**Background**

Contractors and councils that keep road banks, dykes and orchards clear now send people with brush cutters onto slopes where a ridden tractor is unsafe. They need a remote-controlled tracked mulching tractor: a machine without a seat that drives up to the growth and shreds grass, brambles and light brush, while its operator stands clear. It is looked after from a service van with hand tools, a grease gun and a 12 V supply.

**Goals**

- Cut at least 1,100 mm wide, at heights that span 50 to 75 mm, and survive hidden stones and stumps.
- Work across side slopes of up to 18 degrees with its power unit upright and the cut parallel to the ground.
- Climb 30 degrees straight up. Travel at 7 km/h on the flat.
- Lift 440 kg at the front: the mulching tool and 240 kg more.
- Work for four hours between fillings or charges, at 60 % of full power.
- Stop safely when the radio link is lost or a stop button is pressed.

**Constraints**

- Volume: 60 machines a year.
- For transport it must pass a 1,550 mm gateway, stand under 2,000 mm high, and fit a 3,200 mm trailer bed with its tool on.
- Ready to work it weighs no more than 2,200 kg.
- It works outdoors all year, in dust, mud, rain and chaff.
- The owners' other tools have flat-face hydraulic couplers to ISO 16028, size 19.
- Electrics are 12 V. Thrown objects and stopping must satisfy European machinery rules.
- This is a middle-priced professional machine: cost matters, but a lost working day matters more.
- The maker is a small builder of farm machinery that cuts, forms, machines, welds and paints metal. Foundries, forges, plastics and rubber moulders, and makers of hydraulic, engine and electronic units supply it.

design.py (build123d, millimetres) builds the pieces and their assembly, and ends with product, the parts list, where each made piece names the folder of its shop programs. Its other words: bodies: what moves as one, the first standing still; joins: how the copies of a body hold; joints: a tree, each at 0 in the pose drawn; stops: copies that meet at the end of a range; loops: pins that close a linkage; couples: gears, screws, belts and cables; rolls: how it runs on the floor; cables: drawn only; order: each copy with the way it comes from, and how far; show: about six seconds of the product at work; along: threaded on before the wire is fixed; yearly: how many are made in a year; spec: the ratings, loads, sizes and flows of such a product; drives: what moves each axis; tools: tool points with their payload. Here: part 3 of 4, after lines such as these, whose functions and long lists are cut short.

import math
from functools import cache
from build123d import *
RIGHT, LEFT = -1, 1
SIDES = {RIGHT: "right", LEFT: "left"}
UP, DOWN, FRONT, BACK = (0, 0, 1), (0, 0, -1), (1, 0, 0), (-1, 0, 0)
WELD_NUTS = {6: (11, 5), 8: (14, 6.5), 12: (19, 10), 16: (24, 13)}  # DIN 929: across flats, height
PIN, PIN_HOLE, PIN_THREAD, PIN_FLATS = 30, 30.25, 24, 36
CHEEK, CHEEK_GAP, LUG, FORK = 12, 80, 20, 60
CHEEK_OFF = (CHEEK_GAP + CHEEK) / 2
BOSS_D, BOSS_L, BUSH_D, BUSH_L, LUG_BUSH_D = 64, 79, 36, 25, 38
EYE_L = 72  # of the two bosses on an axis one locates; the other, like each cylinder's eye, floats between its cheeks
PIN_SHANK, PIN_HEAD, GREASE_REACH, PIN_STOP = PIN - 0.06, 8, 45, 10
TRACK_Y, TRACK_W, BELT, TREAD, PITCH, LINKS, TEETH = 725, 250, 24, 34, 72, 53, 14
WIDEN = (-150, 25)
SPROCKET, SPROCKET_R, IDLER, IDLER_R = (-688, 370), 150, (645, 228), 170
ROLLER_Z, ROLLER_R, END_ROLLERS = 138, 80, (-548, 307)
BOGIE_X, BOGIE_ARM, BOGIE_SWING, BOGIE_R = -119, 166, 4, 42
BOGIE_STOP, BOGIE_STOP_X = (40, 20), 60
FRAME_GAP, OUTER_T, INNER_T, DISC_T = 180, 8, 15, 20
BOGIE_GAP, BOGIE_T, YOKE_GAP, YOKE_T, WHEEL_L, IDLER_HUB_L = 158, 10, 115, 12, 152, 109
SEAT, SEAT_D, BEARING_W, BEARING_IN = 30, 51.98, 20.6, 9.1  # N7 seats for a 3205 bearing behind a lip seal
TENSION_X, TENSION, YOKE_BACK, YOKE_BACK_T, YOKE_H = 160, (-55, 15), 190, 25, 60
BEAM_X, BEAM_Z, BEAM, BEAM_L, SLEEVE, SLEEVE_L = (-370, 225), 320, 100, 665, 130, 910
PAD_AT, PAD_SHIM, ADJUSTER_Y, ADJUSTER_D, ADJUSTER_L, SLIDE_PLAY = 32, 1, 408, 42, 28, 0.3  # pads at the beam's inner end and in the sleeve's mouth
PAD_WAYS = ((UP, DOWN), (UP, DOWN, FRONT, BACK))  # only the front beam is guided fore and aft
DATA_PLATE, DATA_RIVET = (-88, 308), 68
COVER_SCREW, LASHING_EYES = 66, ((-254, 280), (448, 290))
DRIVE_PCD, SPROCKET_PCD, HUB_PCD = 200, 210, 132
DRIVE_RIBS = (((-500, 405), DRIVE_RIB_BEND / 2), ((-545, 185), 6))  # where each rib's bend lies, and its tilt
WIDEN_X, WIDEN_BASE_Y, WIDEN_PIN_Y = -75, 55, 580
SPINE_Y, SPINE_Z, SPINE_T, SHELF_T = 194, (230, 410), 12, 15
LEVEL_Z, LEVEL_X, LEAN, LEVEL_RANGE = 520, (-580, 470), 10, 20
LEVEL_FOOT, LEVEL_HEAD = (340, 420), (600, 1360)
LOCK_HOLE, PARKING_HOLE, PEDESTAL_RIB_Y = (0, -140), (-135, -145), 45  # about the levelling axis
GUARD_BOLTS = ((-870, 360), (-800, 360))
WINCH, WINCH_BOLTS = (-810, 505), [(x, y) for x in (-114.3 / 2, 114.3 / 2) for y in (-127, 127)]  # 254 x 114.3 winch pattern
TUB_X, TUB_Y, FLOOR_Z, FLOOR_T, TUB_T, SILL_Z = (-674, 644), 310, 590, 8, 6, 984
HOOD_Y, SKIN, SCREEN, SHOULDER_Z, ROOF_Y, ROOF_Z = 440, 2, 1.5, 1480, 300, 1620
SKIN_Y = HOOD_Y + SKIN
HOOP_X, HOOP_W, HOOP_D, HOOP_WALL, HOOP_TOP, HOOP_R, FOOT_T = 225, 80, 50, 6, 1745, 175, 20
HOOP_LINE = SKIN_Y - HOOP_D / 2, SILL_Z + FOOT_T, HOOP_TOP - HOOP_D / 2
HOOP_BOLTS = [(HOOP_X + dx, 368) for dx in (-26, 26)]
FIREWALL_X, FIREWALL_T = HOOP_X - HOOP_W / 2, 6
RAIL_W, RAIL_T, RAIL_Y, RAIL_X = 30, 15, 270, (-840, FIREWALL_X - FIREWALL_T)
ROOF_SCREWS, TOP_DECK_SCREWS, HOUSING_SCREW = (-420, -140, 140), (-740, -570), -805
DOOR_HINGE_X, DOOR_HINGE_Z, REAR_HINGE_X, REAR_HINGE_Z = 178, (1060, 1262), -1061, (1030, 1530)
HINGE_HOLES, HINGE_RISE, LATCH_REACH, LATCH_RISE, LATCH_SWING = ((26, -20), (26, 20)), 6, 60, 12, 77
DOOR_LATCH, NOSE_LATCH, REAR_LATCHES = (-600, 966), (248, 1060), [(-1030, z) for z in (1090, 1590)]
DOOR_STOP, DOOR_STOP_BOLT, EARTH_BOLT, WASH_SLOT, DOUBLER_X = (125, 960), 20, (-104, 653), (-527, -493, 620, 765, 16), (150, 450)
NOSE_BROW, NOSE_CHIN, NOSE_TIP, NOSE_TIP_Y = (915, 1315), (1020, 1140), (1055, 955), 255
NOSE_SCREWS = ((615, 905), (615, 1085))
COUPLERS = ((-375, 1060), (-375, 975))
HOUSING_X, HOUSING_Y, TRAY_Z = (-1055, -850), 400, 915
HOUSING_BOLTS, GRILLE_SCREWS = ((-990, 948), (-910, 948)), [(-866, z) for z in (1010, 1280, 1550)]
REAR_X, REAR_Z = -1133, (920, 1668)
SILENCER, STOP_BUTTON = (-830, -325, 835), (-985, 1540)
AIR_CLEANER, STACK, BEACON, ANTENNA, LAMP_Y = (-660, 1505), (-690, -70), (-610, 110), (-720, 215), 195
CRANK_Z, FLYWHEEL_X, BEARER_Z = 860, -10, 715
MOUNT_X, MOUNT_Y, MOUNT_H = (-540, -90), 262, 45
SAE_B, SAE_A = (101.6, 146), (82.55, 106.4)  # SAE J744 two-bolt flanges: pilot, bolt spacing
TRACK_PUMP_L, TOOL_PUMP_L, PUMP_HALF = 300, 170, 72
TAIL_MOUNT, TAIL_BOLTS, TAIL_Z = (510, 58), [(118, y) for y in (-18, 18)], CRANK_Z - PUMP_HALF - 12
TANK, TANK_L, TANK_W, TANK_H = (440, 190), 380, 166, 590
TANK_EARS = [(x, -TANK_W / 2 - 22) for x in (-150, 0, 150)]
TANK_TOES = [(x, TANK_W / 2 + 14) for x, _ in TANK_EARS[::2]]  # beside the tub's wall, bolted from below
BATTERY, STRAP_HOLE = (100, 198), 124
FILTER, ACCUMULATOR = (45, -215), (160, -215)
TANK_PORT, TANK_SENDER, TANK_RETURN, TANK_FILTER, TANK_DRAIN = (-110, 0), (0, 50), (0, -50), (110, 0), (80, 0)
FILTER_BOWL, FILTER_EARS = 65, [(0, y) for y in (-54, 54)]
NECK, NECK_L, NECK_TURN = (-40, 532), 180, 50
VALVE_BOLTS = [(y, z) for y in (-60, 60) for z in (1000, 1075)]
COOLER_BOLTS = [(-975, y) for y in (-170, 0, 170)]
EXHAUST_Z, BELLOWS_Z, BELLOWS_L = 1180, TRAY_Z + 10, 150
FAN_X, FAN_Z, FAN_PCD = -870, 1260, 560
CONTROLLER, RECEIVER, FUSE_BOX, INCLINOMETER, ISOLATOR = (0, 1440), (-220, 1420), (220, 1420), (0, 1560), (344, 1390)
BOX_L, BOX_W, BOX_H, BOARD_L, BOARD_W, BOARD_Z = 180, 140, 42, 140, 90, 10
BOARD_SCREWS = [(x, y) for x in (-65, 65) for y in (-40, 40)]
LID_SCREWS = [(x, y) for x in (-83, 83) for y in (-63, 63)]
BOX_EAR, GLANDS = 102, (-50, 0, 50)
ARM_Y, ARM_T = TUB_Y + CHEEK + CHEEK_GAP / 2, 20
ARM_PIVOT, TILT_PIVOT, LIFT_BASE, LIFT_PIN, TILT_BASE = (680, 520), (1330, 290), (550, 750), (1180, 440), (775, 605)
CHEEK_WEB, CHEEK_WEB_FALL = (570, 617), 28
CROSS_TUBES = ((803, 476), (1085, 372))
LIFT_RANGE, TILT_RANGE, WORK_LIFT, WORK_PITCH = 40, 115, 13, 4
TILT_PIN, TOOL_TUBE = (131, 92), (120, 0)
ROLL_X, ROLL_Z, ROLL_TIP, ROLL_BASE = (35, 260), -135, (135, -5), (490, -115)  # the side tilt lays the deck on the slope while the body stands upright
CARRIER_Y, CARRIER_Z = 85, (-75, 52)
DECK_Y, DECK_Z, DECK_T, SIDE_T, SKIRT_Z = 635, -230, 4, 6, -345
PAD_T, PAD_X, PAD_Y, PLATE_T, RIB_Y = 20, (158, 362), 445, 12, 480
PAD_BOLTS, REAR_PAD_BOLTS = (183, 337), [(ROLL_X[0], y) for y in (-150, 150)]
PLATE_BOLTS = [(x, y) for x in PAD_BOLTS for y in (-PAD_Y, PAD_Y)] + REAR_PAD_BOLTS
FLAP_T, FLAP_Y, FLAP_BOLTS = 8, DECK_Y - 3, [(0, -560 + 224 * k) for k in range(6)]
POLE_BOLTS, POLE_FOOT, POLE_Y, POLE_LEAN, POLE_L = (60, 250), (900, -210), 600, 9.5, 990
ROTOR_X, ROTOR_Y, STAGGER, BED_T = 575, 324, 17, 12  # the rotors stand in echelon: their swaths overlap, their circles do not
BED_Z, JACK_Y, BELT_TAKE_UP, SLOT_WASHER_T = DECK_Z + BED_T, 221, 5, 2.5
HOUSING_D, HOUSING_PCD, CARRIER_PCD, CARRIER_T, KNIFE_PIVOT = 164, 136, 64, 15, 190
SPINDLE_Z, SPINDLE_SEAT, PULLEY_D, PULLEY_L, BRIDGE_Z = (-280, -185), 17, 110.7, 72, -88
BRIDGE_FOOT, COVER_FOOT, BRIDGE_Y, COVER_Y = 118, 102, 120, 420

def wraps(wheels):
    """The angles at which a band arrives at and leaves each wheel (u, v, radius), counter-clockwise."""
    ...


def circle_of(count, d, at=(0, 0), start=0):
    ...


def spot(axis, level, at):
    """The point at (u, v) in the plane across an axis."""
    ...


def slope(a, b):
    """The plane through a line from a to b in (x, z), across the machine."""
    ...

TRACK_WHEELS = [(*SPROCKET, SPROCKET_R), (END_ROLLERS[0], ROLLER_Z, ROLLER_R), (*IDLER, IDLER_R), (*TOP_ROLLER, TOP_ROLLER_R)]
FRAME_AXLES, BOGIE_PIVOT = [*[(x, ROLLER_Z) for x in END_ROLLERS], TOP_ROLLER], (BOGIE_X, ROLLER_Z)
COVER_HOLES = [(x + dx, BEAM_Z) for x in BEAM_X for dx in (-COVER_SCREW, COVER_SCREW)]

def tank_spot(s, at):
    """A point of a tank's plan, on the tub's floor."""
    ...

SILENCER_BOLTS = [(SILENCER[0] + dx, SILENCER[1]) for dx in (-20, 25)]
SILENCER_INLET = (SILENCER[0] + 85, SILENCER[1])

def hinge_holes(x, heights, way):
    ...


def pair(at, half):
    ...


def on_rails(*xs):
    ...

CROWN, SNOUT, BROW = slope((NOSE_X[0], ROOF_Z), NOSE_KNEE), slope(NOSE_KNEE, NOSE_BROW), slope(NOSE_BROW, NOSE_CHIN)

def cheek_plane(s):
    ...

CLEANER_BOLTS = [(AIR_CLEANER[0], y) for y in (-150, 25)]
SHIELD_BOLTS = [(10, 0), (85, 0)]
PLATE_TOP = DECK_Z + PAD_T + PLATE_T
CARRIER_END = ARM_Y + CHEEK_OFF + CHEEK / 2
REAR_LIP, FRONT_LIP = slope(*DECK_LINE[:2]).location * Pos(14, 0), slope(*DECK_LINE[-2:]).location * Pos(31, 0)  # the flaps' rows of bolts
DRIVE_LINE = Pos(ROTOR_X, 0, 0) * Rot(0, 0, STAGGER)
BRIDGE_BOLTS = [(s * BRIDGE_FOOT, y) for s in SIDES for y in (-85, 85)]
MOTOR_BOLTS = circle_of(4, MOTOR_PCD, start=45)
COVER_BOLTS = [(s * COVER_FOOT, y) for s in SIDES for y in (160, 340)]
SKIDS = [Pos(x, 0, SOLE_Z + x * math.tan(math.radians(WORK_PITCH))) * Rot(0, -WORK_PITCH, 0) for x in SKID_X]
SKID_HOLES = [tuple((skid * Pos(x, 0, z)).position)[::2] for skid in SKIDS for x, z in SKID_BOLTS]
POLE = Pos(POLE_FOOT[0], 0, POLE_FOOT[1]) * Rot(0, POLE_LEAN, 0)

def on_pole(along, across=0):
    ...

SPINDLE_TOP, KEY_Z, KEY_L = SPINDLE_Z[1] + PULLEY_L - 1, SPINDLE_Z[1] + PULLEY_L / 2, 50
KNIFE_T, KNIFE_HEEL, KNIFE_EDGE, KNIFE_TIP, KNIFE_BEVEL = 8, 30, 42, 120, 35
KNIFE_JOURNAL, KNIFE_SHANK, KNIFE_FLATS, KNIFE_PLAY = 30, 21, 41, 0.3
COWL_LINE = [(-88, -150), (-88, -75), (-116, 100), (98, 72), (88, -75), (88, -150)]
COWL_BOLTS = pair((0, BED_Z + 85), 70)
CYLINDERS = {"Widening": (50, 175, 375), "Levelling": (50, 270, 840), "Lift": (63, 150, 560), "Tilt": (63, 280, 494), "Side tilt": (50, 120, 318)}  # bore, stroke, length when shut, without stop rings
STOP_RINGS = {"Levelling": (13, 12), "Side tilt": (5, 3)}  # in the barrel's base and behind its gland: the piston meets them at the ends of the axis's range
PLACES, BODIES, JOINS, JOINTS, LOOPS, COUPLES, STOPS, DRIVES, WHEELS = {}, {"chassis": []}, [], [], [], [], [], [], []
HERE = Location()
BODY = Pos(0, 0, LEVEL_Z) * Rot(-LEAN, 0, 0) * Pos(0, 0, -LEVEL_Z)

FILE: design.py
DECK = BODY * Pos(spot("y", 0, TILT_PIVOT)) * Rot(0, -90, 0)


def aim(at, z_dir, x_dir=None):
    return Plane(origin=at, x_dir=x_dir or ((0, 1, 0) if abs(Vector(z_dir).X) > 0.99 else Vector(0, 1, 0).cross(Vector(z_dir)) if Vector(z_dir).Y == 0 else FRONT), z_dir=z_dir).location


def beside(s):
    return 0, s, 0


class Bench:
    """A sub-assembly: its frame, the body that it moves with, and the steps that put it together."""

    def __init__(self, name, frame, body):
        self.name, self.frame, self.body, self.steps = name, frame, body, []

    def seen_from(self, frame, body):
        view = Bench(self.name, frame, body)
        view.steps = self.steps
        return view

    def point(self, at):
        return list((self.frame * Pos(at)).position)

    def way(self, way):
        return list(Vector(self.point(way)) - self.frame.position)

    def copy(self, piece, at=HERE, body=None):
        PLACES.setdefault(piece, []).append(self.frame * (at if isinstance(at, Location) else Pos(at)))
        name = f"{piece}-{len(PLACES[piece])}"
        BODIES.setdefault(body or self.body, []).append(name)
        return name

    def step(self, names, way=UP, travel=300, then=()):
        if way is None:  # tracks and belts are endless and are worked on slack, and edge trim is pushed on
            self.steps.append({"put": names, "in_place": "wound"})
        elif then:
            self.steps.append({"put": names, "path": [self.way(move) for move in (Vector(way) * travel, *then)]})
        else:
            self.steps.append({"put": names, "from": self.way(way), "travel": travel})
        return names

    def put(self, piece, *places, way=UP, travel=300, body=None, then=(), **joins):
        names = self.step([self.copy(piece, at, body) for at in places or [HERE]], way, travel, then)
        JOINS.extend([name, other, kind] for kind, others in joins.items() for other in others for name in names)
        return names

    def unit(self, fixed, moving, at, body, way=UP, travel=300):
        return self.step([self.copy(fixed, at), self.copy(moving, at, body)], way, travel)

    def screw(self, piece, way, level, points, travel=60, **more):
        """Fasteners that bear on the plane at level, and come from way."""
        axis = "xyz"[[abs(c) for c in way].index(1)]
        return self.put(piece, *[aim(spot(axis, level, at), way) for at in points], way=way, travel=travel, **more)

    def weld_nuts(self, size, way, level, points, sheet):
        self.screw(f"Weld nut M{size}", way, level, points, travel=20, weld=sheet)

    def pin(self, piece, at, way, body=None, then=(), nut_then=None):
        at, way, half = Vector(at), Vector(way), FORK / 2 if piece == "Fork pin" else CHEEK_GAP / 2 + CHEEK
        self.put(piece, aim(at + way * half, way), way=way, travel=2 * half + 34, body=body, then=then)
        self.put("Pin nut", aim(at - way * half, -way), way=-way, travel=35, body=body, then=then if nut_then is None else nut_then)
        self.put("Grease nipple", aim(at + way * (half + PIN_HEAD), way), way=way, travel=20, body=body, then=then)

    def pin_stop(self, cheek, at, way):
        under_head = Vector(way) * (CHEEK_GAP / 2 + CHEEK + PIN_STOP / 2) + Vector(DOWN) * (PIN_FLATS / 2 + 0.5 + PIN_STOP / 2)
        self.put("Pin stop", aim(Vector(at) + under_head, way), way=way, travel=20, weld=[cheek])

    def boss(self, lug, at, way, locates):
        """Welds a boss into a lug, and returns what its bushes need."""
        return self.put("Pivot boss" if locates else "Floating boss", aim(at, way), way=way, travel=80, weld=[lug]), at, way, BOSS_L if locates else EYE_L

    def bushes(self, tube, at, way, length):
        for end in (Vector(way), -Vector(way)):
            self.put("Pivot bush", aim(Vector(at) + end * length / 2, end), way=end, travel=40, press=tube)

    def axles(self, piece, points, s, inner, outer, washer=("Axle washer", 4), nut="Lock nut M20"):
        """They go in from the machine's middle, and have their nuts outside."""
        self.screw(piece, beside(-s), -s * inner, points, travel=inner + outer + 40)
        self.screw(washer[0], beside(s), s * outer, points)
        self.screw(nut, beside(s), s * (outer + washer[1]), points)

    def mount(self, other, way=UP, travel=600, then=()):
        self.steps.append({"group": other.name, "steps": other.steps})
        self.step(["@" + other.name], way, travel, then)

    def joint(self, name, on, at, axis, kind="hinge", moves=None, **more):
        JOINTS.append({"name": name, "type": kind, "on": on, "moves": moves or name, "at": self.point(at), "axis": self.way(axis), **more})


def drive(joint, by, rated, peak, speed, brake=True):
    DRIVES.append({"joint": joint, "by": by, "rated": rated, "peak": peak, "speed": speed, "brake": brake})


def fit_wheel(bench, name, at, hub_piece, way=DOWN):
    b = Bench(name, bench.frame * aim(spot("y", 0, at), beside(LEFT)), bench.body)
    idler = hub_piece == "Idler hub"
    end = (IDLER_HUB_L if idler else WHEEL_L) / 2
    rim = hub = b.put(hub_piece, body=name)
    if idler:
        rim = b.put("Idler disc", body=name, weld=hub)
    for s in SIDES:
        _, outer = b.unit("Wheel bearing inner", "Wheel bearing outer", aim((0, 0, s * (end - BEARING_IN - BEARING_W)), (0, 0, s)), name, (0, 0, s), 60)
        JOINS.append([outer, hub[0], "press"])
        b.screw("Wheel seal", (0, 0, s), s * (end - 8), [(0, 0)], body=name, press=hub)
        b.screw("Long wheel spacer" if bench.body.endswith("frame") else "Short wheel spacer", (0, 0, s), s * (end - BEARING_IN), [(0, 0)])
        if s == RIGHT:  # the wheel is packed with grease before its second bearing goes in
            b.put("Idler distance tube" if idler else "Roller distance tube", (0, 0, BEARING_IN + BEARING_W - end))
    b.joint(name, bench.body, (0, 0, 0), UP)
    bench.mount(b, way, 400)
    return name, rim[0]


def fit_track_unit(main, s):
    side, out, inward, half = SIDES[s], beside(s), beside(-s), FRAME_GAP / 2
    b = Bench(f"{side} track unit", Pos(0, s * TRACK_Y, 0), f"{side} track frame")
    b.joint(f"{side} widening", "chassis", (BEAM_X[0], -s * 450, BEAM_Z), out, "slide", b.body, range=list(WIDEN))
    inner = b.put("Track inner plate", (0, -s * (half + INNER_T / 2), 0))
    beams = b.put("Slide beam", *[aim((x, s * (half + OUTER_T / 2 - BEAM_L), BEAM_Z), out) for x in BEAM_X], way=inward, weld=inner)
    b.put("Drive rib", *[Pos(spot("y", -s * (half + INNER_T), at)) * Rot(0, tilt, 0) * Rot(0, 0, 90 + 90 * s) for at, tilt in DRIVE_RIBS], way=inward, weld=inner)
    webs = [b.put(piece, at, way=out, weld=inner)[0] for piece, at in
            (("Track tail", HERE), ("Track roof", slope((-95, 418), (420, 376)).location), ("Tensioner seat", (TENSION_X, 0, IDLER[1])))]
    stops = b.put("Bogie stop", *[(BOGIE_X + k * BOGIE_STOP_X, 0, ROLLER_Z + BOGIE_R + BOGIE_STOP[1] / 2) for k in SIDES], way=out, weld=inner)
    eye = (WIDEN_X, s * (WIDEN_PIN_Y - TRACK_Y), BEAM_Z)
    lug = b.put("Widening lug", Pos(eye) * Rot(0, 0, 90 - 90 * s), way=inward, weld=inner)
    guides = {k: [(0, k * (half - 15), IDLER[1] + dz * (YOKE_H / 2 + 5.4)) for dz in SIDES] for k in SIDES}
    b.put("Yoke guide", *guides[-s], way=out, weld=inner)
    face = Bench(f"{side} frame face", b.frame, b.body)
    outer = face.put("Track outer plate", (0, s * (half + OUTER_T / 2), 0))
    face.weld_nuts(16, inward, s * half, LASHING_EYES, outer)
    face.put("Yoke guide", *guides[s], way=inward, weld=outer)
    b.mount(face, out)
    JOINS.extend([outer[0], other, "weld"] for other in beams + webs + stops)
    b.put("Lug bush", aim(eye, FRONT), way=FRONT, travel=40, press=lug)
    if s == RIGHT:
        b.put("Data plate", spot("y", -half - OUTER_T, DATA_PLATE), way=out)
        b.screw("Plate rivet", out, -half - OUTER_T - 1.5, pair(DATA_PLATE, DATA_RIVET))

    yoke = Bench(f"{side} idler yoke", b.frame, f"{side} idler yoke")
    back = yoke.put("Idler yoke back", (IDLER[0] - YOKE_BACK, 0, IDLER[1]))
    for k in SIDES:
        leg = yoke.put("Idler yoke leg", spot("y", k * (YOKE_GAP + YOKE_T) / 2, IDLER), way=FRONT, weld=back)
        yoke.put("Yoke shoe", spot("y", k * (YOKE_GAP / 2 + YOKE_T + 10), IDLER), way=beside(k), weld=leg)
    seat = aim((TENSION_X, 0, IDLER[1]), FRONT, UP)
    ram = yoke.step([b.copy("Tensioner barrel", seat), yoke.copy("Tensioner rod", seat)], BACK)
    yoke.screw("Bolt M16x45", FRONT, IDLER[0] - YOKE_BACK, [(0, IDLER[1])])
    b.joint(f"{side} tensioner", b.body, spot("y", 0, IDLER), FRONT, "slide", yoke.body, range=list(TENSION))
    drive(f"{side} tensioner", ram, 8000, 39000, 20)
    wheels = [fit_wheel(yoke, f"{side} idler", IDLER, "Idler hub", FRONT)]
    yoke.axles("Idler axle", [IDLER], s, YOKE_GAP / 2 + YOKE_T, YOKE_GAP / 2 + YOKE_T, ("Idler washer", 3), "Idler nut")
    b.mount(yoke, FRONT, 700)
    b.screw("Bolt M12x25", BACK, TENSION_X - 12, pair((0, IDLER[1]), 52))

    bogie, pivot, axles = Bench(f"{side} bogie", b.frame, f"{side} bogie"), spot("y", 0, BOGIE_PIVOT), pair(BOGIE_PIVOT, BOGIE_ARM)
    tube = bogie.put("Bogie tube", aim(pivot, out, DOWN))
    plates = [bogie.put("Bogie plate", spot("y", k * (BOGIE_GAP + BOGIE_T) / 2, BOGIE_PIVOT), way=beside(k), weld=tube)[0] for k in SIDES]
    bogie.bushes(tube, pivot, out, BOGIE_GAP + 20)
    bogie.screw("Grease nipple", DOWN, ROLLER_Z - 29, [(BOGIE_X, 0)])
    b.joint(bogie.body, b.body, pivot, beside(LEFT), range=[-BOGIE_SWING, BOGIE_SWING])
    wheels += [fit_wheel(bogie, f"{side} roller {k}", at, "Track roller") for k, at in zip((2, 3), axles)]
    bogie.axles("Bogie axle", axles, s, BOGIE_GAP / 2 + BOGIE_T, BOGIE_GAP / 2 + BOGIE_T)
    STOPS.extend({"joint": bogie.body, "at": -k * BOGIE_SWING, "between": [plates[0], stop]} for k, stop in zip(SIDES, stops))
    b.mount(bogie, DOWN)
    b.axles("Bogie pin", [BOGIE_PIVOT], s, half + INNER_T, half + OUTER_T)
    for name, piece, way, at in zip(("roller 1", "roller 4", "top roller"), ("Track roller", "Track roller", "Top roller"), (DOWN, DOWN, UP), FRAME_AXLES):
        wheels.append(fit_wheel(b, f"{side} {name}", at, piece, way))
        b.axles("Roller axle", [at], s, half + INNER_T, half + OUTER_T)

    sprocket, phase = f"{side} sprocket", wraps(TRACK_WHEELS)[0][0]
    hub = b.seen_from(b.frame * aim(spot("y", 0, SPROCKET), out, (math.cos(phase), 0, math.sin(phase))), sprocket)
    motor = b.step([b.copy("Track drive case", aim(spot("y", 0, SPROCKET), out)), hub.copy("Track drive hub")], out, 400)
    b.screw("Bolt M12x30", inward, -s * (half + INNER_T), circle_of(8, DRIVE_PCD, SPROCKET))
    teeth = hub.put("Sprocket")
    hub.screw("Bolt M12x35", UP, DISC_T / 2, circle_of(8, SPROCKET_PCD))
    hub.put("Hub disc", (0, 0, 88))
    hub.screw("Bolt M16x30", UP, 96, circle_of(5, HUB_PCD))
    b.joint(sprocket, b.body, spot("y", 0, SPROCKET), beside(LEFT))
    drive(sprocket, motor, 1300, 1900, 790)
    track = b.put("Rubber track", way=None)
    COUPLES.extend({"follows": name, "drive": sprocket, "between": [rim, teeth[0]], "belt": track[0]} for name, rim in wheels)  # they roll on the track
    WHEELS.append([sprocket, teeth[0]])  # the sprocket drives the track, which runs round and alone touches the ground

    b.put("Frame edge trim", Plane.XZ.offset(half if s == LEFT else -half - INNER_T).location, way=None)
    b.put("Beam cover", *[(x, s * (half + OUTER_T + 2), BEAM_Z) for x in BEAM_X], way=out)
    b.screw("Bolt M8x12", out, s * (half + OUTER_T + 4), COVER_HOLES)
    b.put("Lashing eye", *[aim(spot("y", s * (half + OUTER_T), at), out, UP) for at in LASHING_EYES], way=out)
    for x, beam, ways in zip(BEAM_X, beams, PAD_WAYS):
        for way in ways:
            seat = aim(Vector(x, s * (half + OUTER_T / 2 - BEAM_L + PAD_AT), BEAM_Z) + Vector(way) * BEAM / 2, way)
            b.put("Pad shim", seat, way=way, travel=30)
            b.put("Slide pad", seat * Pos(0, 0, PAD_SHIM), way=way, travel=30, press=[beam])
    main.mount(b, out)


def place_cylinder(kind, base, tip, ports, barrel_body, rod_body):
    b, along = Bench(kind, HERE, None), (Vector(tip) - Vector(base)).normalized()
    across = Vector(ports) - along * along.dot(Vector(ports))
    return [b.copy(f"{kind} barrel", aim(base, along, across), barrel_body), b.copy(f"{kind} rod", aim(tip, along, across), rod_body)]


def fit_cylinder(b, kind, name, base, tip, axis, way, on, pushes, ports=None, travel=300):
    """A cylinder that closes a loop: it swings on its base pin, its rod slides, and its fork is pinned to the link."""
    ram = b.step(place_cylinder(kind, b.point(base), b.point(tip), b.way(ports or way), f"{name} barrel", f"{name} rod"), way, travel)
    b.pin("Pivot pin", base, axis, on)
    (_, stroke, shut), (base_ring, gland_ring), along = CYLINDERS[kind], STOP_RINGS.get(kind, (0, 0)), Vector(tip) - Vector(base)
    b.joint(f"{name} barrel", on, base, axis)
    b.joint(f"{name} rod", f"{name} barrel", base, along.normalized(), "slide", range=[round(shut + base_ring - along.length, 1), round(shut + stroke - gland_ring - along.length, 1)])
    LOOPS.append({"between": [f"{name} rod", pushes], "at": b.point(tip), "axis": b.way(axis)})
    return ram


def fit_undercarriage(b):
    belly = b.put("Belly plate", (0, 0, SPINE_Z[0]))
    spines = b.put("Chassis spine", *[(0, s * (SPINE_Y + SPINE_T / 2), 0) for s in SIDES], weld=belly)
    sleeves = [b.put(piece, (x, 0, BEAM_Z), way=beside(LEFT), travel=800, weld=spines)[0] for piece, x in zip(("Slide sleeve", "Guide sleeve"), BEAM_X)]
    for s in SIDES:
        b.put("Sleeve collar", (BEAM_X[1], s * SLEEVE_L / 2, BEAM_Z), way=beside(s), weld=sleeves[1:])
    webs = b.put("Chassis web", *[(WIDEN_X + s * CHEEK_OFF, 0, BEAM_Z) for s in SIDES], weld=spines)
    for s in SIDES:
        b.pin_stop(webs[1], (WIDEN_X, s * WIDEN_BASE_Y, BEAM_Z), FRONT)
    for x in LEVEL_X:
        pedestals = b.put("Pedestal", *[(x + s * CHEEK_OFF, 0, LEVEL_Z) for s in SIDES], weld=spines)
        b.pin_stop(pedestals[1], (x, 0, LEVEL_Z), FRONT)
    b.put("Pedestal rib", *[(0, s * PEDESTAL_RIB_Y, 0) for s in SIDES], weld=[pedestals[0], sleeves[1]])
    eyes = {s: (HOOP_X, s * LEVEL_FOOT[0], LEVEL_FOOT[1]) for s in SIDES}
    feet = b.put("Levelling foot", *[Pos(at) * Rot(0, 0, 90 - 90 * s) for s, at in eyes.items()], weld=sleeves[1:])
    b.put("Winch shelf", (WINCH[0], 0, SPINE_Z[1]), weld=spines)
    for foot, at in zip(feet, eyes.values()):
        b.put("Lug bush", aim(at, FRONT), way=FRONT, travel=40, press=[foot])
    for s, side in SIDES.items():
        base, tip = (WIDEN_X, s * WIDEN_BASE_Y, BEAM_Z), (WIDEN_X, s * WIDEN_PIN_Y, BEAM_Z)
        ram = fit_cylinder(b, "Widening", f"{side} widening", base, tip, FRONT, beside(s), "chassis", f"{side} track frame", ports=UP, travel=500)
        fit_track_unit(b, s)
        b.pin("Fork pin", tip, FRONT, f"{side} widening rod")
        drive(f"{side} widening", ram, 20000, 23000, 40)
        for x, tube, ways in zip(BEAM_X, sleeves, PAD_WAYS):
            for way in ways:
                for piece, level in (("Slide adjuster", BEAM / 2 + SLIDE_PLAY), ("Adjuster nut", SLEEVE / 2), ("Grease nipple", BEAM / 2 + SLIDE_PLAY + ADJUSTER_L)):
                    b.put(piece, aim(Vector(x, s * ADJUSTER_Y, BEAM_Z) + Vector(way) * level, way), way=way, travel=40)
            b.put("Slide wiper", (x, s * (SLEEVE_L / 2 - 6), BEAM_Z), way=None, glue=[tube])


def fit_winch(b):
    winch = b.unit("Winch frame", "Winch drum", spot("y", 0, WINCH), "winch", BACK)
    b.screw("Bolt M12x35", DOWN, SPINE_Z[1], [(WINCH[0] + x, y) for x, y in WINCH_BOLTS])
    b.joint("winch", "chassis", spot("y", 0, WINCH), beside(LEFT))
    drive("winch", winch, 800, 1100, 150)
    b.put("Rear guard", way=BACK)
    for s in SIDES:
        b.screw("Bolt M12x25", beside(s), s * (SPINE_Y + SPINE_T + 10.2), GUARD_BOLTS)

def fit_tub(main):
    b, half_turns = Bench("tub", BODY, "body"), {s: Rot(0, 0, 90 - 90 * s) for s in SIDES}
    floor = b.put("Tub floor", (0, 0, FLOOR_Z))
    lugs = b.put("Tub lug", *[(x, 0, LEVEL_Z) for x in LEVEL_X], way=DOWN, weld=floor)
    bosses = [b.boss(lug, (x, 0, LEVEL_Z), FRONT, locates=x > 0) for lug, x in zip(lugs, LEVEL_X)]
    tail = Bench("pump bearer", BODY, "body")
    tail.weld_nuts(12, DOWN, TAIL_Z - MOUNT_H - 6, [TAIL_MOUNT], tail.put("Pump bearer", (*TAIL_MOUNT, 0), weld=floor))
    b.mount(tail)
    b.put("Battery stop", *[(BATTERY[0], BATTERY[1] + s * 92.7, FLOOR_Z + FLOOR_T + 5) for s in SIDES], weld=floor)
    b.put("Floor rib", (HOOP_X, 0, FLOOR_Z), way=DOWN, weld=floor)
    b.weld_nuts(16, DOWN, FLOOR_Z, [FILTER, ACCUMULATOR], floor)
    walls = []
    for s, side in SIDES.items():
        wall = b.put(f"{side.capitalize()} tub side", weld=floor)
        b.weld_nuts(12, beside(-s), s * (TUB_Y - TUB_T), [EARTH_BOLT], wall)
        b.put("Tub doubler", (0, s * (TUB_Y + 1.5), 0), way=beside(s), weld=wall)
        bearer = Bench(f"{side} engine bearer", BODY, "body")
        shelf = bearer.put("Engine bearer", Pos(sum(MOUNT_X) / 2, 0, 0) * half_turns[s], weld=floor + wall)
        bearer.weld_nuts(12, DOWN, BEARER_Z - 6, [(x, s * MOUNT_Y) for x in MOUNT_X], shelf)
        b.mount(bearer)
        gusset = b.put("Hoop gusset", Pos(HOOP_X, 0, 0) * half_turns[s], weld=floor + wall)
        b.put("Hoop seat", Pos(HOOP_X, 0, SILL_Z) * half_turns[s], weld=wall + gusset)
        cheek = b.put("Arm cheek", (0, s * (ARM_Y - CHEEK_OFF), 0), way=beside(s), weld=wall)
        web = b.put("Cheek web", Pos(spot("y", s * ARM_Y, CHEEK_WEB)) * Rot(0, CHEEK_WEB_FALL, 0), way=beside(s), weld=cheek)
        cheek = cheek + b.put("Arm cheek", (0, s * (ARM_Y + CHEEK_OFF), 0), way=beside(s), weld=web)
        b.pin_stop(cheek[0], spot("y", s * ARM_Y, ARM_PIVOT), beside(-s))
        b.pin_stop(cheek[1], spot("y", s * ARM_Y, LIFT_BASE), beside(s))
        walls += wall
    rear = b.put("Tub rear wall", (TUB_X[0], 0, 0), way=BACK, weld=floor + walls)
    front = b.put("Tub front wall", way=FRONT, weld=floor + walls)
    b.put("Nose tray", (TUB_X[1] + TUB_T, 0, NOSE_TIP[1]), way=FRONT, weld=front)
    tray = b.put("Cooler tray", weld=rear + b.put("Cooler bracket", *[(TUB_X[0] - TUB_T, s * 220, TRAY_Z) for s in SIDES], way=BACK, weld=rear))
    for s in SIDES:
        b.weld_nuts(8, beside(-s), s * (HOUSING_Y - 8.1), HOUSING_BOLTS, tray)
    b.put("Floor edge trim", (0, 0, FLOOR_Z), way=None)
    b.put("Tray edge trim", (TUB_X[1] + TUB_T, 0, NOSE_TIP[1]), way=None)
    for tube in bosses:
        b.bushes(*tube)
    for s in SIDES:
        b.screw("Bolt M12x25", beside(s), s * TUB_Y, [EARTH_BOLT])
        stop = b.put("Door stop", spot("y", s * (SKIN_Y - TUB_T - 4), DOOR_STOP))
        b.screw("Bolt M8x16", beside(s), s * SKIN_Y, pair(DOOR_STOP, DOOR_STOP_BOLT))
        b.put("Door buffer", aim((DOOR_STOP[0], s * (SKIN_Y - TUB_T), SILL_Z + 20), beside(-s)), way=beside(s), glue=stop)
    main.mount(b)
    for x in LEVEL_X:  # the lock pin holds the tub upright from here until both levelling cylinders are pinned
        main.pin("Pivot pin", (x, 0, LEVEL_Z), FRONT, nut_then=[(-90, 0, 0), (0, -250, 0), (700, 0, 0)] if x > 0 else ())
    main.joint("levelling", "chassis", (0, 0, LEVEL_Z), FRONT, moves="body", range=[LEAN - LEVEL_RANGE, LEAN + LEVEL_RANGE])


def fit_power(b):
    floor, wall = FLOOR_Z + FLOOR_T, TUB_X[1]
    b.put("Valve block", (wall + TUB_T, 0, 0))
    b.screw("Bolt M8x16", BACK, wall, VALVE_BOLTS)
    b.screw("Hose coupler", FRONT, wall + TUB_T, COUPLERS)
    b.screw("Bulkhead nut", BACK, wall, COUPLERS)
    b.screw("Oil filter", UP, floor, [FILTER], travel=450)
    b.screw("Accumulator", UP, floor, [ACCUMULATOR], travel=450)
    for s, fluid in ((RIGHT, "oil"), (LEFT, "fuel")):
        plan = BODY * Pos(TANK[0], s * TANK[1], floor)
        tank = Bench(f"{fluid} tank", plan * Rot(0, 0, 90 - 90 * s), "body")
        base = tank.put("Tank base")
        walls = ("Tank wall", "Tank filler wall")[::s]
        first = tank.put(walls[0], (0, 0, 5), weld=base)
        tank.put("Tank baffle", (0, 0, TANK_H / 2), way=beside(LEFT), weld=first)
        second = tank.put(walls[1], Pos(0, 0, 5) * Rot(0, 0, 180), way=beside(LEFT), weld=base + first)
        tank.weld_nuts(16, DOWN, 0, [TANK_DRAIN], base)  # welded tight all round
        tank.weld_nuts(8, UP, 5, TANK_TOES, base)
        lid, ears = Bench(f"{fluid} tank top", plan * Pos(0, 0, TANK_H + 5), "body"), [(TANK_FILTER[0], y) for _, y in FILTER_EARS]
        top = lid.put("Oil tank top" if fluid == "oil" else "Tank top", weld=first + second)
        lid.screw("Port boss", DOWN, 0, [TANK_PORT], weld=top)
        lid.weld_nuts(16, DOWN, 0, [TANK_SENDER, TANK_RETURN], top)
        if fluid == "oil":
            lid.weld_nuts(8, DOWN, 0, ears, top)
        tank.mount(lid)
        root = Pos(TANK[0] - TANK_L / 2, s * TANK[1] - NECK[0], floor + 5 + NECK[1]) * Rot(-s * NECK_TURN, 0, 0)
        neck = tank.seen_from(BODY * root * aim((0, 0, 0), (-1, 0, 1), (1, 0, 1)), "body")  # it points at the side door, away from the battery
        neck.put("Filler neck", weld=second if s == LEFT else first)
        neck.put("Filler cap", (0, 0, NECK_L), travel=30)
        tank.screw("Drain plug", DOWN, -WELD_NUTS[16][1], [TANK_DRAIN])
        fittings = tank.seen_from(lid.frame, "body")
        for piece, at in ((f"{fluid.capitalize()} pickup", TANK_PORT), ("Level sender", TANK_SENDER), ("Return pipe", TANK_RETURN)):
            fittings.screw(piece, UP, 5, [at], travel=650)
        if fluid == "oil":
            fittings.screw("Return filter", UP, 5, [TANK_FILTER], travel=650)
            fittings.screw("Bolt M8x20", UP, 13, ears)
        b.mount(tank)
        b.screw("Bolt M8x16", UP, floor + 5, [tank_spot(s, at) for at in TANK_EARS])
        b.screw("Bolt M8x20", DOWN, FLOOR_Z, [tank_spot(s, at) for at in TANK_TOES], travel=55, then=[(480, 0, 0), (0, 0, 900)])
    by_the_left_door = {"travel": 345, "then": [(-110, 0, 0), (0, 0, 80), (-90, 600, 0)]}
    battery = b.put("Battery", (*BATTERY, floor), **by_the_left_door)
    b.put("Battery strap", *[Pos(*BATTERY, floor) * Rot(0, 0, turn) for turn in (0, 180)], **by_the_left_door)
    b.screw("Bolt M8x12", UP, floor + 3, pair(BATTERY, STRAP_HOLE))
    b.screw("Terminal boot", UP, floor + 168, [(BATTERY[0] + 78, BATTERY[1] - 60)], press=battery)
    feet = [(x, s * MOUNT_Y) for x in MOUNT_X for s in SIDES]
    b.screw("Engine mount", UP, BEARER_Z, feet)
    b.screw("Engine mount", UP, TAIL_Z - MOUNT_H, [TAIL_MOUNT])
    pack = Bench("engine and pumps", BODY * Pos(FLYWHEEL_X, 0, CRANK_Z), "body")
    pack.put("Diesel engine")
    for piece, x, flange, bolt, size in (("Track pump", 0, 14, "Bolt M12x35", SAE_B), ("Tool pump", TRACK_PUMP_L, 14, "Bolt M12x35", SAE_B),
                                         ("Gear pump", TRACK_PUMP_L + TOOL_PUMP_L, 12, "Bolt M10x25", SAE_A)):
        pack.put(piece, (x, 0, 0), way=FRONT)
        pack.screw(bolt, FRONT, x + flange, pair((0, 0), size[1] / 2), travel=37, then=[(0, 0, -400)])
    tail = pack.seen_from(pack.frame * Pos(TRACK_PUMP_L, 0, -PUMP_HALF), "body")
    tail.put("Pump foot", way=DOWN)
    tail.screw("Bolt M10x25", DOWN, -12, TAIL_BOLTS)
    b.mount(pack, travel=900)
    b.screw("Bolt M12x25", UP, TAIL_Z + 12, [TAIL_MOUNT])
    b.screw("Bolt M12x25", UP, BEARER_Z + MOUNT_H + 12, feet)
    silencer = b.put("Silencer", SILENCER, way=DOWN, travel=80)
    b.screw("Bolt M8x16", UP, TRAY_Z + 5, SILENCER_BOLTS)
    b.put("Exhaust bellows", (*SILENCER_INLET, BELLOWS_Z), clamp=silencer)
    b.put("Exhaust shield", SILENCER, way=beside(RIGHT))
    b.screw("Bolt M8x16", beside(RIGHT), SILENCER[1] - 80, [(SILENCER[0] + x, SILENCER[2]) for x, _ in SHIELD_BOLTS])
    b.put("Cooler")
    b.screw("Bolt M12x20", DOWN, TRAY_Z, COOLER_BOLTS)
    fan = b.unit("Fan motor", "Fan impeller", aim((FAN_X, 0, FAN_Z), FRONT), "fan", FRONT, 40)
    b.screw("Bolt M8x16", FRONT, FAN_X + 4, circle_of(4, FAN_PCD, (0, FAN_Z), 45), travel=70, then=[(0, 0, 800)])
    b.joint("fan", "body", (FAN_X, 0, FAN_Z), FRONT)
    drive("fan", fan, 2.5, 2.7, 14400, False)


def fit_linkage(main):
    b, bosses = Bench("arms", BODY, "arms"), []
    b.joint("lift", "body", spot("y", 0, ARM_PIVOT), beside(RIGHT), moves="arms", range=[0, LIFT_RANGE], after={"tilt": 90})  # lifted while folded, the deck would meet the nose: the controller's program must prevent it
    tubes = b.put("Cross tube", spot("y", 0, CROSS_TUBES[0]))
    cheeks = b.put("Tilt lug", *[(0, s * CHEEK_OFF, 0) for s in SIDES], weld=tubes)
    b.pin_stop(cheeks[0], spot("y", 0, TILT_BASE), beside(RIGHT))
    arms = [b.put("Lift arm", (0, s * ARM_Y, 0), way=beside(s), weld=tubes)[0] for s in SIDES]
    b.put("Cross tube", spot("y", 0, CROSS_TUBES[1]), weld=arms)
    for s, arm in zip(SIDES, arms):
        bosses += [b.boss(arm, spot("y", s * ARM_Y, at), beside(s), locates=s == RIGHT) for at in (ARM_PIVOT, TILT_PIVOT)]
    lugs = [b.put("Lift lug", (0, s * ARM_Y, 0), weld=[arm]) for s, arm in zip(SIDES, arms)]
    for tube in bosses:
        b.bushes(*tube)
    for s, lug in zip(SIDES, lugs):
        b.screw("Lug bush", beside(s), s * ARM_Y, [LIFT_PIN], press=lug)
    tip = (TILT_PIVOT[0] - TILT_PIN[1], 0, TILT_PIVOT[1] + TILT_PIN[0])
    drive("tilt", fit_cylinder(b, "Tilt", "tilt", spot("y", 0, TILT_BASE), tip, beside(RIGHT), UP, "arms", "tool carrier"), 3300, 3900, 30)  # 46 kN on a lever of 85 or more
    for s, side in SIDES.items():
        ram = fit_cylinder(main, "Lift", f"{side} lift", spot("y", s * ARM_Y, LIFT_BASE), spot("y", s * ARM_Y, LIFT_PIN), beside(s), FRONT, "body", "arms", ports=UP)
    main.mount(b, (0.8, 0, -0.6), 250)
    for s, side in SIDES.items():
        main.pin("Pivot pin", spot("y", s * ARM_Y, ARM_PIVOT), beside(-s), then=[(900, 0, 450)], nut_then=())
        main.pin("Fork pin", spot("y", s * ARM_Y, LIFT_PIN), beside(s), f"{side} lift rod")
    drive("lift", ram, 11000, 13000, 14)  # both cylinders pull, with 46 kN each on a lever of 149 or more; only the left one is listed

    b = Bench("tool carrier", DECK, "tool carrier")
    tube = b.put("Carrier tube", spot("y", 0, TOOL_TUBE))
    webs = b.put("Tilt tower", way=beside(LEFT), travel=450, weld=tube)
    for s in SIDES:
        webs = webs + b.put("Carrier web", (0, s * CARRIER_Y, 0), way=beside(s), travel=400, weld=tube)
        for k in SIDES:
            cheeks = b.put("Tool cheek", (0, s * (ARM_Y + k * CHEEK_OFF), 0), way=beside(s), weld=tube)
        b.seen_from(BODY, b.body).pin_stop(cheeks[0], spot("y", s * ARM_Y, TILT_PIVOT), beside(s))
        b.screw("Tube cap", beside(s), s * CARRIER_END, [TOOL_TUBE], weld=tube)
    lugs = [b.put(piece, (x, 0, 0), way=way, weld=webs)[0] for piece, x, way in zip(("Rear carrier lug", "Front carrier lug"), ROLL_X, (BACK, FRONT))]
    for tube in [b.boss(lug, (x, 0, ROLL_Z), way, locates=way == FRONT) for lug, x, way in zip(lugs, ROLL_X, (BACK, FRONT))]:
        b.bushes(*tube)
    b.screw("Lug bush", beside(LEFT), 0, [TILT_PIN], press=webs[:1])
    b.screw("Lug bush", FRONT, ROLL_X[1], [ROLL_TIP], press=lugs[1:])
    main.mount(b, FRONT)
    main.joint("tilt", "arms", spot("y", 0, TILT_PIVOT), beside(LEFT), moves=b.body, range=[0, TILT_RANGE])
    for s in SIDES:
        main.pin("Pivot pin", spot("y", s * ARM_Y, TILT_PIVOT), beside(s), b.body, [(400, 0, 0)])
    main.pin("Fork pin", tip, beside(RIGHT), "tilt rod")


def fit_side_tilt(main):
    b = Bench("tool plate", DECK, "deck")
    base = b.put("Tool plate", (0, 0, PLATE_TOP))
    for piece, x, way in zip(("Rear tool bracket", "Front tool bracket"), ROLL_X, (BACK, FRONT)):
        brackets = b.put(piece, *[(x + k * way[0] * CHEEK_OFF, 0, 0) for k in SIDES], weld=base)
        b.pin_stop(brackets[1], (x, 0, ROLL_Z), way)
    b.pin_stop(brackets[1], (ROLL_X[1], *ROLL_BASE), FRONT)
    main.mount(b, DOWN)
    for x, way in zip(ROLL_X, (BACK, FRONT)):
        main.pin("Pivot pin", (x, 0, ROLL_Z), way)
    main.joint("side tilt", "tool carrier", (ROLL_X[0], 0, ROLL_Z), FRONT, moves="deck", range=[-LEVEL_RANGE, LEVEL_RANGE], after={"tilt": TILT_RANGE, "lift": LIFT_RANGE})
    ram = fit_cylinder(main, "Side tilt", "side tilt", (ROLL_X[1], *ROLL_BASE), (ROLL_X[1], *ROLL_TIP), FRONT, UP, "deck", "tool carrier")
    main.pin("Fork pin", (ROLL_X[1], *ROLL_TIP), FRONT, "side tilt rod")
    drive("side tilt", ram, 1000, 1150, 15)  # relieved at 100 bar, it pulls with 11.5 kN on a lever of 104 or more; the controller centres it before the deck folds


def fit_hoop(main):
    b, lugs = Bench("hoop", BODY, "body"), {}
    hoop = b.put("Guard hoop")
    b.put("Hoop foot", *[Pos(HOOP_X, 0, SILL_Z) * Rot(0, 0, 90 - 90 * s) for s in SIDES], way=DOWN, weld=hoop)
    b.put("Lifting eye", *[(HOOP_X, s * 150, HOOP_TOP) for s in SIDES], weld=hoop)
    for k in SIDES:
        lugs[k] = b.put("Levelling lug", *[Pos(HOOP_X + k * CHEEK_OFF, s * LEVEL_HEAD[0], LEVEL_HEAD[1]) * Rot(0, 0, 90 - 90 * s) for s in SIDES], way=(k, 0, 0), weld=hoop)
    for s, lug in zip(SIDES, lugs[-1]):
        b.pin_stop(lug, (HOOP_X, s * LEVEL_HEAD[0], LEVEL_HEAD[1]), BACK)
    wall = b.put("Firewall", (FIREWALL_X, 0, 0), way=BACK, weld=hoop)
    b.put("Roof rail", *[(0, s * RAIL_Y, ROOF_Z - RAIL_T / 2) for s in SIDES], way=BACK, weld=wall)

    box = Bench("controller", BODY * aim((FIREWALL_X, *CONTROLLER), FRONT), "body")
    box.put("Controller case")
    box.screw("Cable gland", beside(RIGHT), -BOX_W / 2, [(x, 25) for x in GLANDS])
    box.screw("Gland nut", beside(LEFT), 5 - BOX_W / 2, [(x, 25) for x in GLANDS], travel=20)
    box.put("Controller board", (0, 0, BOARD_Z))
    box.screw("Case screw", UP, BOARD_Z + 1.6, BOARD_SCREWS)
    box.put("Controller gasket", (0, 0, BOX_H - 2))
    box.put("Controller lid", (0, 0, BOX_H))
    box.screw("Case screw", UP, BOX_H + 3, LID_SCREWS)
    b.mount(box, FRONT)
    b.screw("Case washer", FRONT, FIREWALL_X + 4, pair(CONTROLLER, BOX_EAR))
    b.screw("Panel screw", FRONT, FIREWALL_X + 5.6, pair(CONTROLLER, BOX_EAR))
    for piece, at, ear, way in (("Radio receiver", RECEIVER, 72, FRONT), ("Inclinometer", INCLINOMETER, 42, FRONT),
                                ("Fuse box", FUSE_BOX, 72, BACK), ("Battery isolator", ISOLATOR, 42, BACK)):  # the last two behind the left door
        face = FIREWALL_X - FIREWALL_T * (way == BACK)
        b.put(piece, aim((face, *at), way), way=way)
        b.screw("Panel screw", way, face + 4 * way[0], pair(at, ear))
    main.mount(b, travel=900)
    main.screw("Bolt M16x40", UP, SILL_Z + FOOT_T, [(x, s * y) for x, y in HOOP_BOLTS for s in SIDES], travel=45, then=[(160, 0, 0), (0, 0, 900)])


def fit_levelling(main):
    for s, side in SIDES.items():
        foot = (BODY.inverse() * Pos(HOOP_X, s * LEVEL_FOOT[0], LEVEL_FOOT[1])).position
        ram = fit_cylinder(main, "Levelling", f"{side} levelling", (HOOP_X, s * LEVEL_HEAD[0], LEVEL_HEAD[1]), foot, BACK, (0, s * 0.8, 0.6), "body", "chassis")
        main.pin("Fork pin", foot, BACK, f"{side} levelling rod", [(0, s * 450, 800)])
    drive("levelling", ram, 9000, 11000, 10)  # one cylinder pushes and one pulls, relieved at 110 bar, on levers of 330 or more; only the left one is listed
    lock = main.seen_from(Pos(LEVEL_X[1], 0, LEVEL_Z), "chassis")
    lock.pin("Pivot pin", (0, *PARKING_HOLE), FRONT, nut_then=[(0, 0, 180), (0, -900, 0)])  # the lock pin, parked; it goes through the tub lug's tongue before a cylinder or the hoop is taken off


def fit_latch(main, panel, name, s, level, at, along):
    """A rubber draw latch on the body, and its keeper on the panel."""
    foot, out = Vector(spot("y", s * level, at)), Vector(beside(s))
    hook = foot + Vector(along) * LATCH_REACH
    keeper = panel.put("Latch keeper", aim(hook, out, along), way=out)
    panel.screw("Panel nut", beside(-s), s * (level - SKIN), [(hook.X, hook.Z)], travel=20)
    hooked = main.unit("Latch bracket", "Hood latch", aim(foot, out, along), name, out)[1:] + keeper
    main.joint(name, "body", foot + out * LATCH_RISE, Vector(along).cross(out), range=[0, LATCH_SWING], holds_by=hooked)  # pulled longer by hand before it swings
    return hooked


def hang_door(main, door, s, level, x, heights, swing, latch_side, latches, along):
    for z in heights:
        at = aim((x, s * level, z), beside(s))
        door.step([main.copy("Hinge fixed leaf", at), door.copy("Hinge door leaf", at)], beside(s))
    door.screw("Panel screw", beside(s), s * (level + 3), hinge_holes(x, heights, -1))
    door.screw("Panel nut", beside(-s), s * (level - SKIN), hinge_holes(x, heights, -1), travel=20)
    main.mount(door, (-0.2, s, 0) if x == DOOR_HINGE_X else BACK)
    main.screw("Panel screw", beside(s), s * (level + 3), hinge_holes(x, heights, 1), travel=20)
    hooked = {f"{door.body} {name}": fit_latch(main, door, f"{door.body} {name}", latch_side, level, at, along) for name, at in zip(("latch", "top latch"), latches)}
    main.joint(door.body, "body", (x, s * (level + HINGE_RISE), heights[0]), (0, 0, -s), range=[0, swing],
               holds_by=hooked[f"{door.body} latch"], after=dict.fromkeys(hooked, LATCH_SWING))


def fit_hood(b):
    def lining(s):
        return Plane.XZ.offset(HOOD_Y - SCREEN if s == RIGHT else -HOOD_Y).location

    housing = Bench("cooler housing", BODY, "body")
    sheet = housing.put("Cooler housing")
    for s, fittings in ((RIGHT, [*REAR_LATCHES, *pair(STOP_BUTTON, 42)]), (LEFT, hinge_holes(REAR_HINGE_X, REAR_HINGE_Z, 1))):
        housing.weld_nuts(6, beside(-s), s * (HOUSING_Y - 3), GRILLE_SCREWS + fittings, sheet)
    b.mount(housing, travel=800)
    b.screw("Panel screw", UP, ROOF_Z + 3, on_rails(HOUSING_SCREW))
    for s in SIDES:
        b.screw("Bolt M8x16", beside(s), s * HOUSING_Y, HOUSING_BOLTS)
        b.put("Slotted guard", (0, s * (HOUSING_Y + 1), 0), travel=700)
        b.screw("Panel screw", beside(s), s * (HOUSING_Y + 2), GRILLE_SCREWS)
    b.put("Emergency stop button", aim(spot("y", -HOUSING_Y, STOP_BUTTON), beside(RIGHT)), way=beside(RIGHT))
    b.screw("Panel screw", beside(RIGHT), -HOUSING_Y - 4, pair(STOP_BUTTON, 42))

    top = Bench("intake and beacon", BODY, "body")
    top.weld_nuts(12, DOWN, ROOF_Z, [BEACON, ANTENNA], top.put("Top deck", (0, 0, ROOF_Z)))
    cleaner = top.put("Air cleaner", way=DOWN)
    top.screw("Bolt M8x16", UP, ROOF_Z + 5, CLEANER_BOLTS)
    top.put("Precleaner", (*STACK, ROOF_Z + 45), clamp=cleaner)
    top.screw("Beacon", UP, ROOF_Z + 5, [BEACON])
    top.screw("Antenna", UP, ROOF_Z + 5, [ANTENNA])
    b.mount(top)
    b.screw("Panel screw", UP, ROOF_Z + 5, on_rails(*TOP_DECK_SCREWS))
    b.put("Roof", (0, 0, ROOF_Z))
    b.screw("Panel screw", UP, ROOF_Z + SKIN, on_rails(*ROOF_SCREWS))

    nose = Bench("nose", BODY, "body")  # TIG-welded corner seams; the screens are bonded in with polyurethane
    saddle = nose.put("Nose saddle")
    front = nose.put("Nose front", way=FRONT, weld=saddle)
    cheeks = {s: nose.put(f"{side.capitalize()} nose cheek", way=(0.6, s * 0.8, 0), weld=saddle + front) for s, side in SIDES.items()}
    for s in SIDES:
        nose.put("Nose screen", lining(s), way=beside(-s), travel=50, glue=saddle)
        nose.put("Cheek screen", cheek_plane(s).offset(-SCREEN if s == RIGHT else 0).location, way=beside(-s), travel=50, glue=cheeks[s])
    for piece, plane, panel in (("Crown screen", CROWN, saddle), ("Snout screen", SNOUT, front), ("Brow screen", BROW, front)):
        nose.put(piece, plane.offset(-SCREEN).location, way=-plane.z_dir, travel=50, glue=panel)
    b.screw("Work lamp", FRONT, HOOP_X + HOOP_W / 2, pair((0, HOOP_LINE[2]), LAMP_Y))
    b.mount(nose, FRONT, 50, then=[(0, 0, 900)])
    for s, side in SIDES.items():
        b.screw("Panel screw", beside(s), s * SKIN_Y, NOSE_SCREWS)
        fit_latch(b, nose, f"{side} nose latch", s, SKIN_Y, NOSE_LATCH, FRONT)
        door = Bench(f"{side} door", BODY, f"{side} door")
        door.put("Door screen", lining(s), way=beside(-s), glue=door.put(f"{side.capitalize()} door"))
        hang_door(b, door, s, SKIN_Y, DOOR_HINGE_X, DOOR_HINGE_Z, 85, s, [DOOR_LATCH], UP)  # it opens as far as the levelling cylinder's pin
    door = Bench("rear door", BODY, "rear door")
    grille = door.put("Rear screen", Plane.YZ.offset(REAR_X).location, way=FRONT, glue=door.put("Rear door"))
    door.put("Chaff mesh", Plane.YZ.offset(REAR_X + SCREEN).location, way=FRONT, glue=grille)
    hang_door(b, door, LEFT, HOUSING_Y, REAR_HINGE_X, REAR_HINGE_Z, 178, RIGHT, REAR_LATCHES, BACK)


def fit_spindle(deck, s):
    name, (low, high) = f"{SIDES[s]} rotor", SPINDLE_Z
    b = Bench(name, DECK * DRIVE_LINE * Pos(0, s * ROTOR_Y, 0) * Rot(0, 0, 45 + 45 * s), name)
    housing = b.put("Spindle housing", body="deck")
    lower = b.unit("Spindle bearing inner", "Spindle bearing outer", (0, 0, low), "deck", DOWN)
    spindle = b.put("Rotor spindle", way=DOWN)
    b.put("Spindle spacer")
    upper = b.unit("Spindle bearing inner", "Spindle bearing outer", (0, 0, high - SPINDLE_SEAT), "deck")
    JOINS.extend([ring_copy, seat, "press"] for ring_copy, seat in zip(lower + upper[:1], spindle + housing + spindle))
    deck.mount(b)
    b = deck.seen_from(b.frame, name)
    for piece, level in (("Slot washer", DECK_Z), ("Bolt M12x30", DECK_Z - SLOT_WASHER_T)):
        b.screw(piece, DOWN, level, circle_of(4, HOUSING_PCD, start=45), body="deck")
    b.put("Spindle key", way=FRONT, travel=20)
    wheel_copy = b.put("Spindle pulley", (0, 0, KEY_Z))
    b.screw("Pulley washer", UP, high + PULLEY_L, [(0, 0)])
    b.screw("Bolt M12x25", UP, high + PULLEY_L + 4, [(0, 0)])
    flange, under = low - 25, low - 25 - CARRIER_T
    b.put("Knife carrier", (0, 0, flange), way=DOWN)
    b.screw("Bolt M12x35", DOWN, under, circle_of(4, CARRIER_PCD, start=45))
    b.joint(name, "deck", (0, 0, BED_Z), UP)
    for number, k in enumerate(SIDES, 1):
        knife, at = f"{name} knife {number}", (k * KNIFE_PIVOT, 0)
        b.put("Knife", Pos(*at, under - KNIFE_PLAY - KNIFE_T) * Rot(0, 0, 90 - 90 * k), way=DOWN, body=knife)
        b.screw("Knife bolt", DOWN, under - 2 * KNIFE_PLAY - KNIFE_T, [at])
        b.screw("Lock nut M20", UP, flange, [at], travel=32, then=[(0, 80, 0), (0, 0, -200)])
        b.joint(knife, name, (*at, under), UP, slack=True)
    return name, wheel_copy[0]


def fit_deck(main):
    b, middle = Bench("deck", DECK, "deck"), DECK * DRIVE_LINE
    bed = b.seen_from(middle, "deck")
    shell = b.put("Deck shell")
    for s in SIDES:
        b.weld_nuts(12, beside(-s), s * DECK_Y, SKID_HOLES, b.put("Deck side", (0, s * (DECK_Y + SIDE_T / 2), 0), way=beside(s), weld=shell))
    beam = b.put("Deck beam", (850, 0, DECK_Z + 20), weld=shell)
    spindle_bed = b.put("Spindle bed", (0, 0, DECK_Z), weld=shell)
    rear_pad = b.put("Rear hitch pad", (ROLL_X[0], 0, DECK_Z + PAD_T / 2), weld=shell)
    for s in SIDES:
        pad = b.put("Hitch pad", (0, s * PAD_Y, DECK_Z), weld=shell)
        b.put("Deck rib", (0, s * (RIB_Y + 6), DECK_Z), weld=shell + pad + rear_pad + spindle_bed + beam)
        bed.put("Jack lug", (0, s * (JACK_Y - 7.5), DECK_Z), weld=spindle_bed)
        b.put("Pole bracket", (0, s * (POLE_Y - 26), 0), weld=shell + beam)
    for flap, at in (("Rear flap", REAR_LIP), ("Front flap", FRONT_LIP)):
        lip = b.seen_from(DECK * at, "deck")
        lip.put(flap)
        lip.put("Flap strip", (0, 0, FLAP_T + 4))
        lip.screw("Bolt M8x20", DOWN, -DECK_T, FLAP_BOLTS, travel=25)
    for s, side in SIDES.items():
        b.put("Push pole", Pos(0, s * POLE_Y, 0) * POLE * Rot(0, 0, 90 - 90 * s), way=beside(s))
        b.screw("Pole sleeve", beside(s), s * (POLE_Y - 17), [on_pole(z) for z in POLE_BOLTS])
        b.screw("Bolt M12x55", beside(s), s * (POLE_Y + 20), [on_pole(z) for z in POLE_BOLTS])
        for end, at in zip(("rear", "front"), SKIDS):
            skid = Bench(f"{side} {end} skid", DECK * Pos(0, s * (DECK_Y + SIDE_T), 0) * at, "deck")
            skid.put("Skid sole", (0, s * 20.5, 0), way=DOWN, weld=skid.put("Skid", (0, s * 5, 0)))
            b.mount(skid, beside(s))
        b.screw("Bolt M12x30", beside(s), s * (DECK_Y + SIDE_T + 10), SKID_HOLES)
    rotors = {s: fit_spindle(b, s) for s in SIDES}
    for s in SIDES:  # jack screws
        bed.screw("Bolt M12x55", beside(-s), s * (ROTOR_Y - HOUSING_D / 2 - 55), [(0, BED_Z + 7)], then=[(0, 0, 300)])

    bridge = Bench("deck motor", middle, "deck")
    arch = bridge.put("Motor bridge", (0, 0, BED_Z))
    for k in SIDES:
        bridge.weld_nuts(8, (-k, 0, 0), k * 82, COWL_BOLTS, arch)
    motor = bridge.unit("Deck motor case", "Deck motor shaft", (0, 0, BRIDGE_Z), "cutter drive")
    bridge.screw("Bolt M10x40", DOWN, BRIDGE_Z - 6, MOTOR_BOLTS)
    for k in SIDES:
        bridge.screw("Motor nut", UP, BRIDGE_Z + 20, [at for at in MOTOR_BOLTS if k * at[0] > 0], travel=16, then=[(k * 100, 0, 0)])
    driver = bridge.put("Motor pulley", (0, 0, KEY_Z), way=DOWN, body="cutter drive", clamp=motor[1:])  # a taper bush on the keyed shaft
    b.mount(bridge)
    bed.screw("Bolt M8x16", UP, BED_Z + 6, BRIDGE_BOLTS)
    bed.joint("cutter drive", "deck", (0, 0, BRIDGE_Z), UP)
    drive("cutter drive", motor, 110, 145, 16000, False)  # 30 cc at 320 bar, 95 % efficient
    for s, (name, wheel_copy) in rotors.items():  # each belt goes round the motor's pulley while it is loose, then over its spindle's, slid inward
        turn = Rot(0, 0, 90 - 90 * s)
        belt = bed.put("Rotor belt", Pos(0, 0, KEY_Z + s * 17.5) * turn, way=None)
        COUPLES.append({"follows": name, "drive": "cutter drive", "between": [wheel_copy, driver[0]], "belt": belt[0]})
    for s, side in SIDES.items():
        cover = Bench(f"{side} belt cover", middle * Pos(0, 0, BED_Z) * Rot(0, 0, 90 - 90 * s), "deck")
        cover.put("Belt cover end", way=beside(LEFT), weld=cover.put("Belt cover"))
        b.mount(cover)
        bed.screw("Bolt M8x12", UP, BED_Z + SKIN, [(x, s * y) for x, y in COVER_BOLTS])
    cowl = Bench("motor cowl", middle, "deck")
    hood = cowl.put("Motor cowl")
    hood = hood + cowl.put("Motor cowl back", way=BACK, weld=hood)
    for s in SIDES:
        cowl.put("Motor cowl side", (0, s * (BRIDGE_Y + 1.5), 0), way=beside(s), weld=hood)
    cowl.put("Cowl edge trim", slope(*COWL_LINE[1:3]).location, way=None)
    b.mount(cowl)
    for k in SIDES:
        bed.screw("Bolt M8x16", (k, 0, 0), k * 91, COWL_BOLTS)
    main.mount(b, FRONT, 1400)
    for x, y in PLATE_BOLTS:
        main.seen_from(DECK, "deck").screw("Bolt M16x30", UP, PLATE_TOP, [(x, y)], travel=300 if x in PAD_BOLTS else 130, then=[(0, math.copysign(800, y), 0)])


machine = Bench("machine", HERE, "chassis")
upper = machine.seen_from(BODY, "body")
fit_undercarriage(machine)
fit_tub(machine)
fit_winch(machine)
fit_linkage(upper)
fit_side_tilt(machine.seen_from(DECK, "deck"))
fit_power(upper)
fit_hoop(upper)
fit_hood(upper)
fit_levelling(upper)
fit_deck(upper)


# ---------------------------------------------------------------- hoses and cables
# Oil, at 3000 rpm: two closed loops of 60 L/min to the track drives and one of 80 L/min to the deck motor, all at 320 bar.
#   They run in compact spiral hose DN16, 24 outside, bent no tighter than its least radius of 100.
#   The gear pump draws from the tank. Its small section feeds the valve block (16 L/min, 200 bar); its large section charges the loops through the filter.
#   The track motors drain to the pump cases. These, through the cooler, and the valve block return by the tank's filter; the deck motor drains by its own pipe.
#   Valve sections: lift and side tilt, both with float, so that the deck rides on its skids; tilt, levelling, right and left widening, winch,
#   and a 40 bar supply for the brakes and the tensioners' accumulator.
#   Tracks and cutter share the engine's 41 kW, and either can take it all: when the engine's speed droops, the controller slows the tracks.
# Rails, all 12 V from the 50 Ah battery and the 120 A alternator, through the isolator; every cable from the fuse box has its own return core:
#   starter 200 A; fuse box 125 A, which feeds the fan (70 A), two lamps and the beacon (4 A), and the receiver, inclinometer and controller J1.1 (2 A);
#   it also feeds the engine's governor (3 A) and, by a relay that the governor times before a start, the glow plugs (40 A, fuse 50 A);
#   coil rail: two relays in series in the fuse box, held in by the stop button and the receiver's stop relays, feed J1.2 and J1.3 (15 A) and the valve block (15 A).
# Controller J2: four track pump coils, 2.2 A each, two at a time. J3: tool pump coil 2.2 A, brake release 1.7 A, fuel solenoid 1 A, start relay.
# Controller J5: engine speed, coolant and oil sensors, and the level of each tank.
# Controller J4, CAN: receiver, inclinometer, the governor, which holds the speed set at the console, the fan, which reverses every few minutes to blow the mesh clear, and the valve block,
#   which drives the cylinders and the winch and reads the lift, tilt and side tilt sensors.
# The operator closes the other loops by sight. With the coil rail open the pumps centre, the fuel shuts off and the track brakes close;
#   the deck motor's brake valve then slows the rotors.

CABLES = []
MAIN_HOSE, MAIN_BEND = 24, 105


def on(body, *points):
    frame = {"body": BODY, "arms": BODY, "tool carrier": DECK, "deck": DECK}.get(body, HERE)
    return [(body, (frame * Pos(at)).position) for at in points]


def port(kind, number, end):
    """The last two points of a line to a cylinder's base port (0), rod port (1) or sensor (2)."""
    bore, stroke, _ = CYLINDERS[kind]
    body = next(name for name, members in BODIES.items() if f"{kind} barrel-{number}" in members)
    along, face = ((55, 20), (stroke + 70, 20), (90, 5))[end]
    return [(body, (PLACES[f"{kind} barrel"][number - 1] * Pos(bore / 2 + out, 0, along)).position) for out in (55, face)]


def arc(before, corner, after, radius):
    """The start, middle and end of the bend at a corner, each with its direction."""
    inward, outward = (corner - before).normalized(), (after - corner).normalized()
    half = math.radians(inward.get_angle(outward)) / 2
    middle = corner + (outward - inward).normalized() * radius * (1 / math.cos(half) - 1), (inward + outward).normalized()
    return [(corner - inward * radius * math.tan(half), inward), *[middle] * (half > 0.5), (corner + outward * radius * math.tan(half), outward)]


def lay(d, *runs, bend=0, finish="black rubber"):
    """A line through points; or, with a bend radius, straight from corner to corner."""
    stops = sum(runs, [])
    legs = [(b[1] - a[1]).normalized() for a, b in zip(stops, stops[1:])]
    through = [(*stop, (a + b).normalized()) for stop, a, b in zip(stops, legs[:1] + legs, legs + legs[-1:])]
    if bend:
        through[1:-1] = [(body, *point) for (_, a), (body, at), (_, b) in zip(stops, stops[1:], stops[2:]) for point in arc(a, at, b, bend)]
    CABLES.append({"d": d, "finish": finish, "through": [[body, list(at), list(way)] for body, at, way in through]})


def tool_loop(y):
    """The slack between the nose and the deck, which hangs down to the tilt axis and round the carrier's tube."""
    return on("arms", (1178, y, 700), (1178, y, TILT_PIVOT[1])) + on("tool carrier", (0, y, -72))


def at_motor(port_at, face, *reaches):
    return on("deck", *[(DRIVE_LINE * Pos(-face - reach, port_at[0], BRIDGE_Z + port_at[1])).position for reach in reaches])
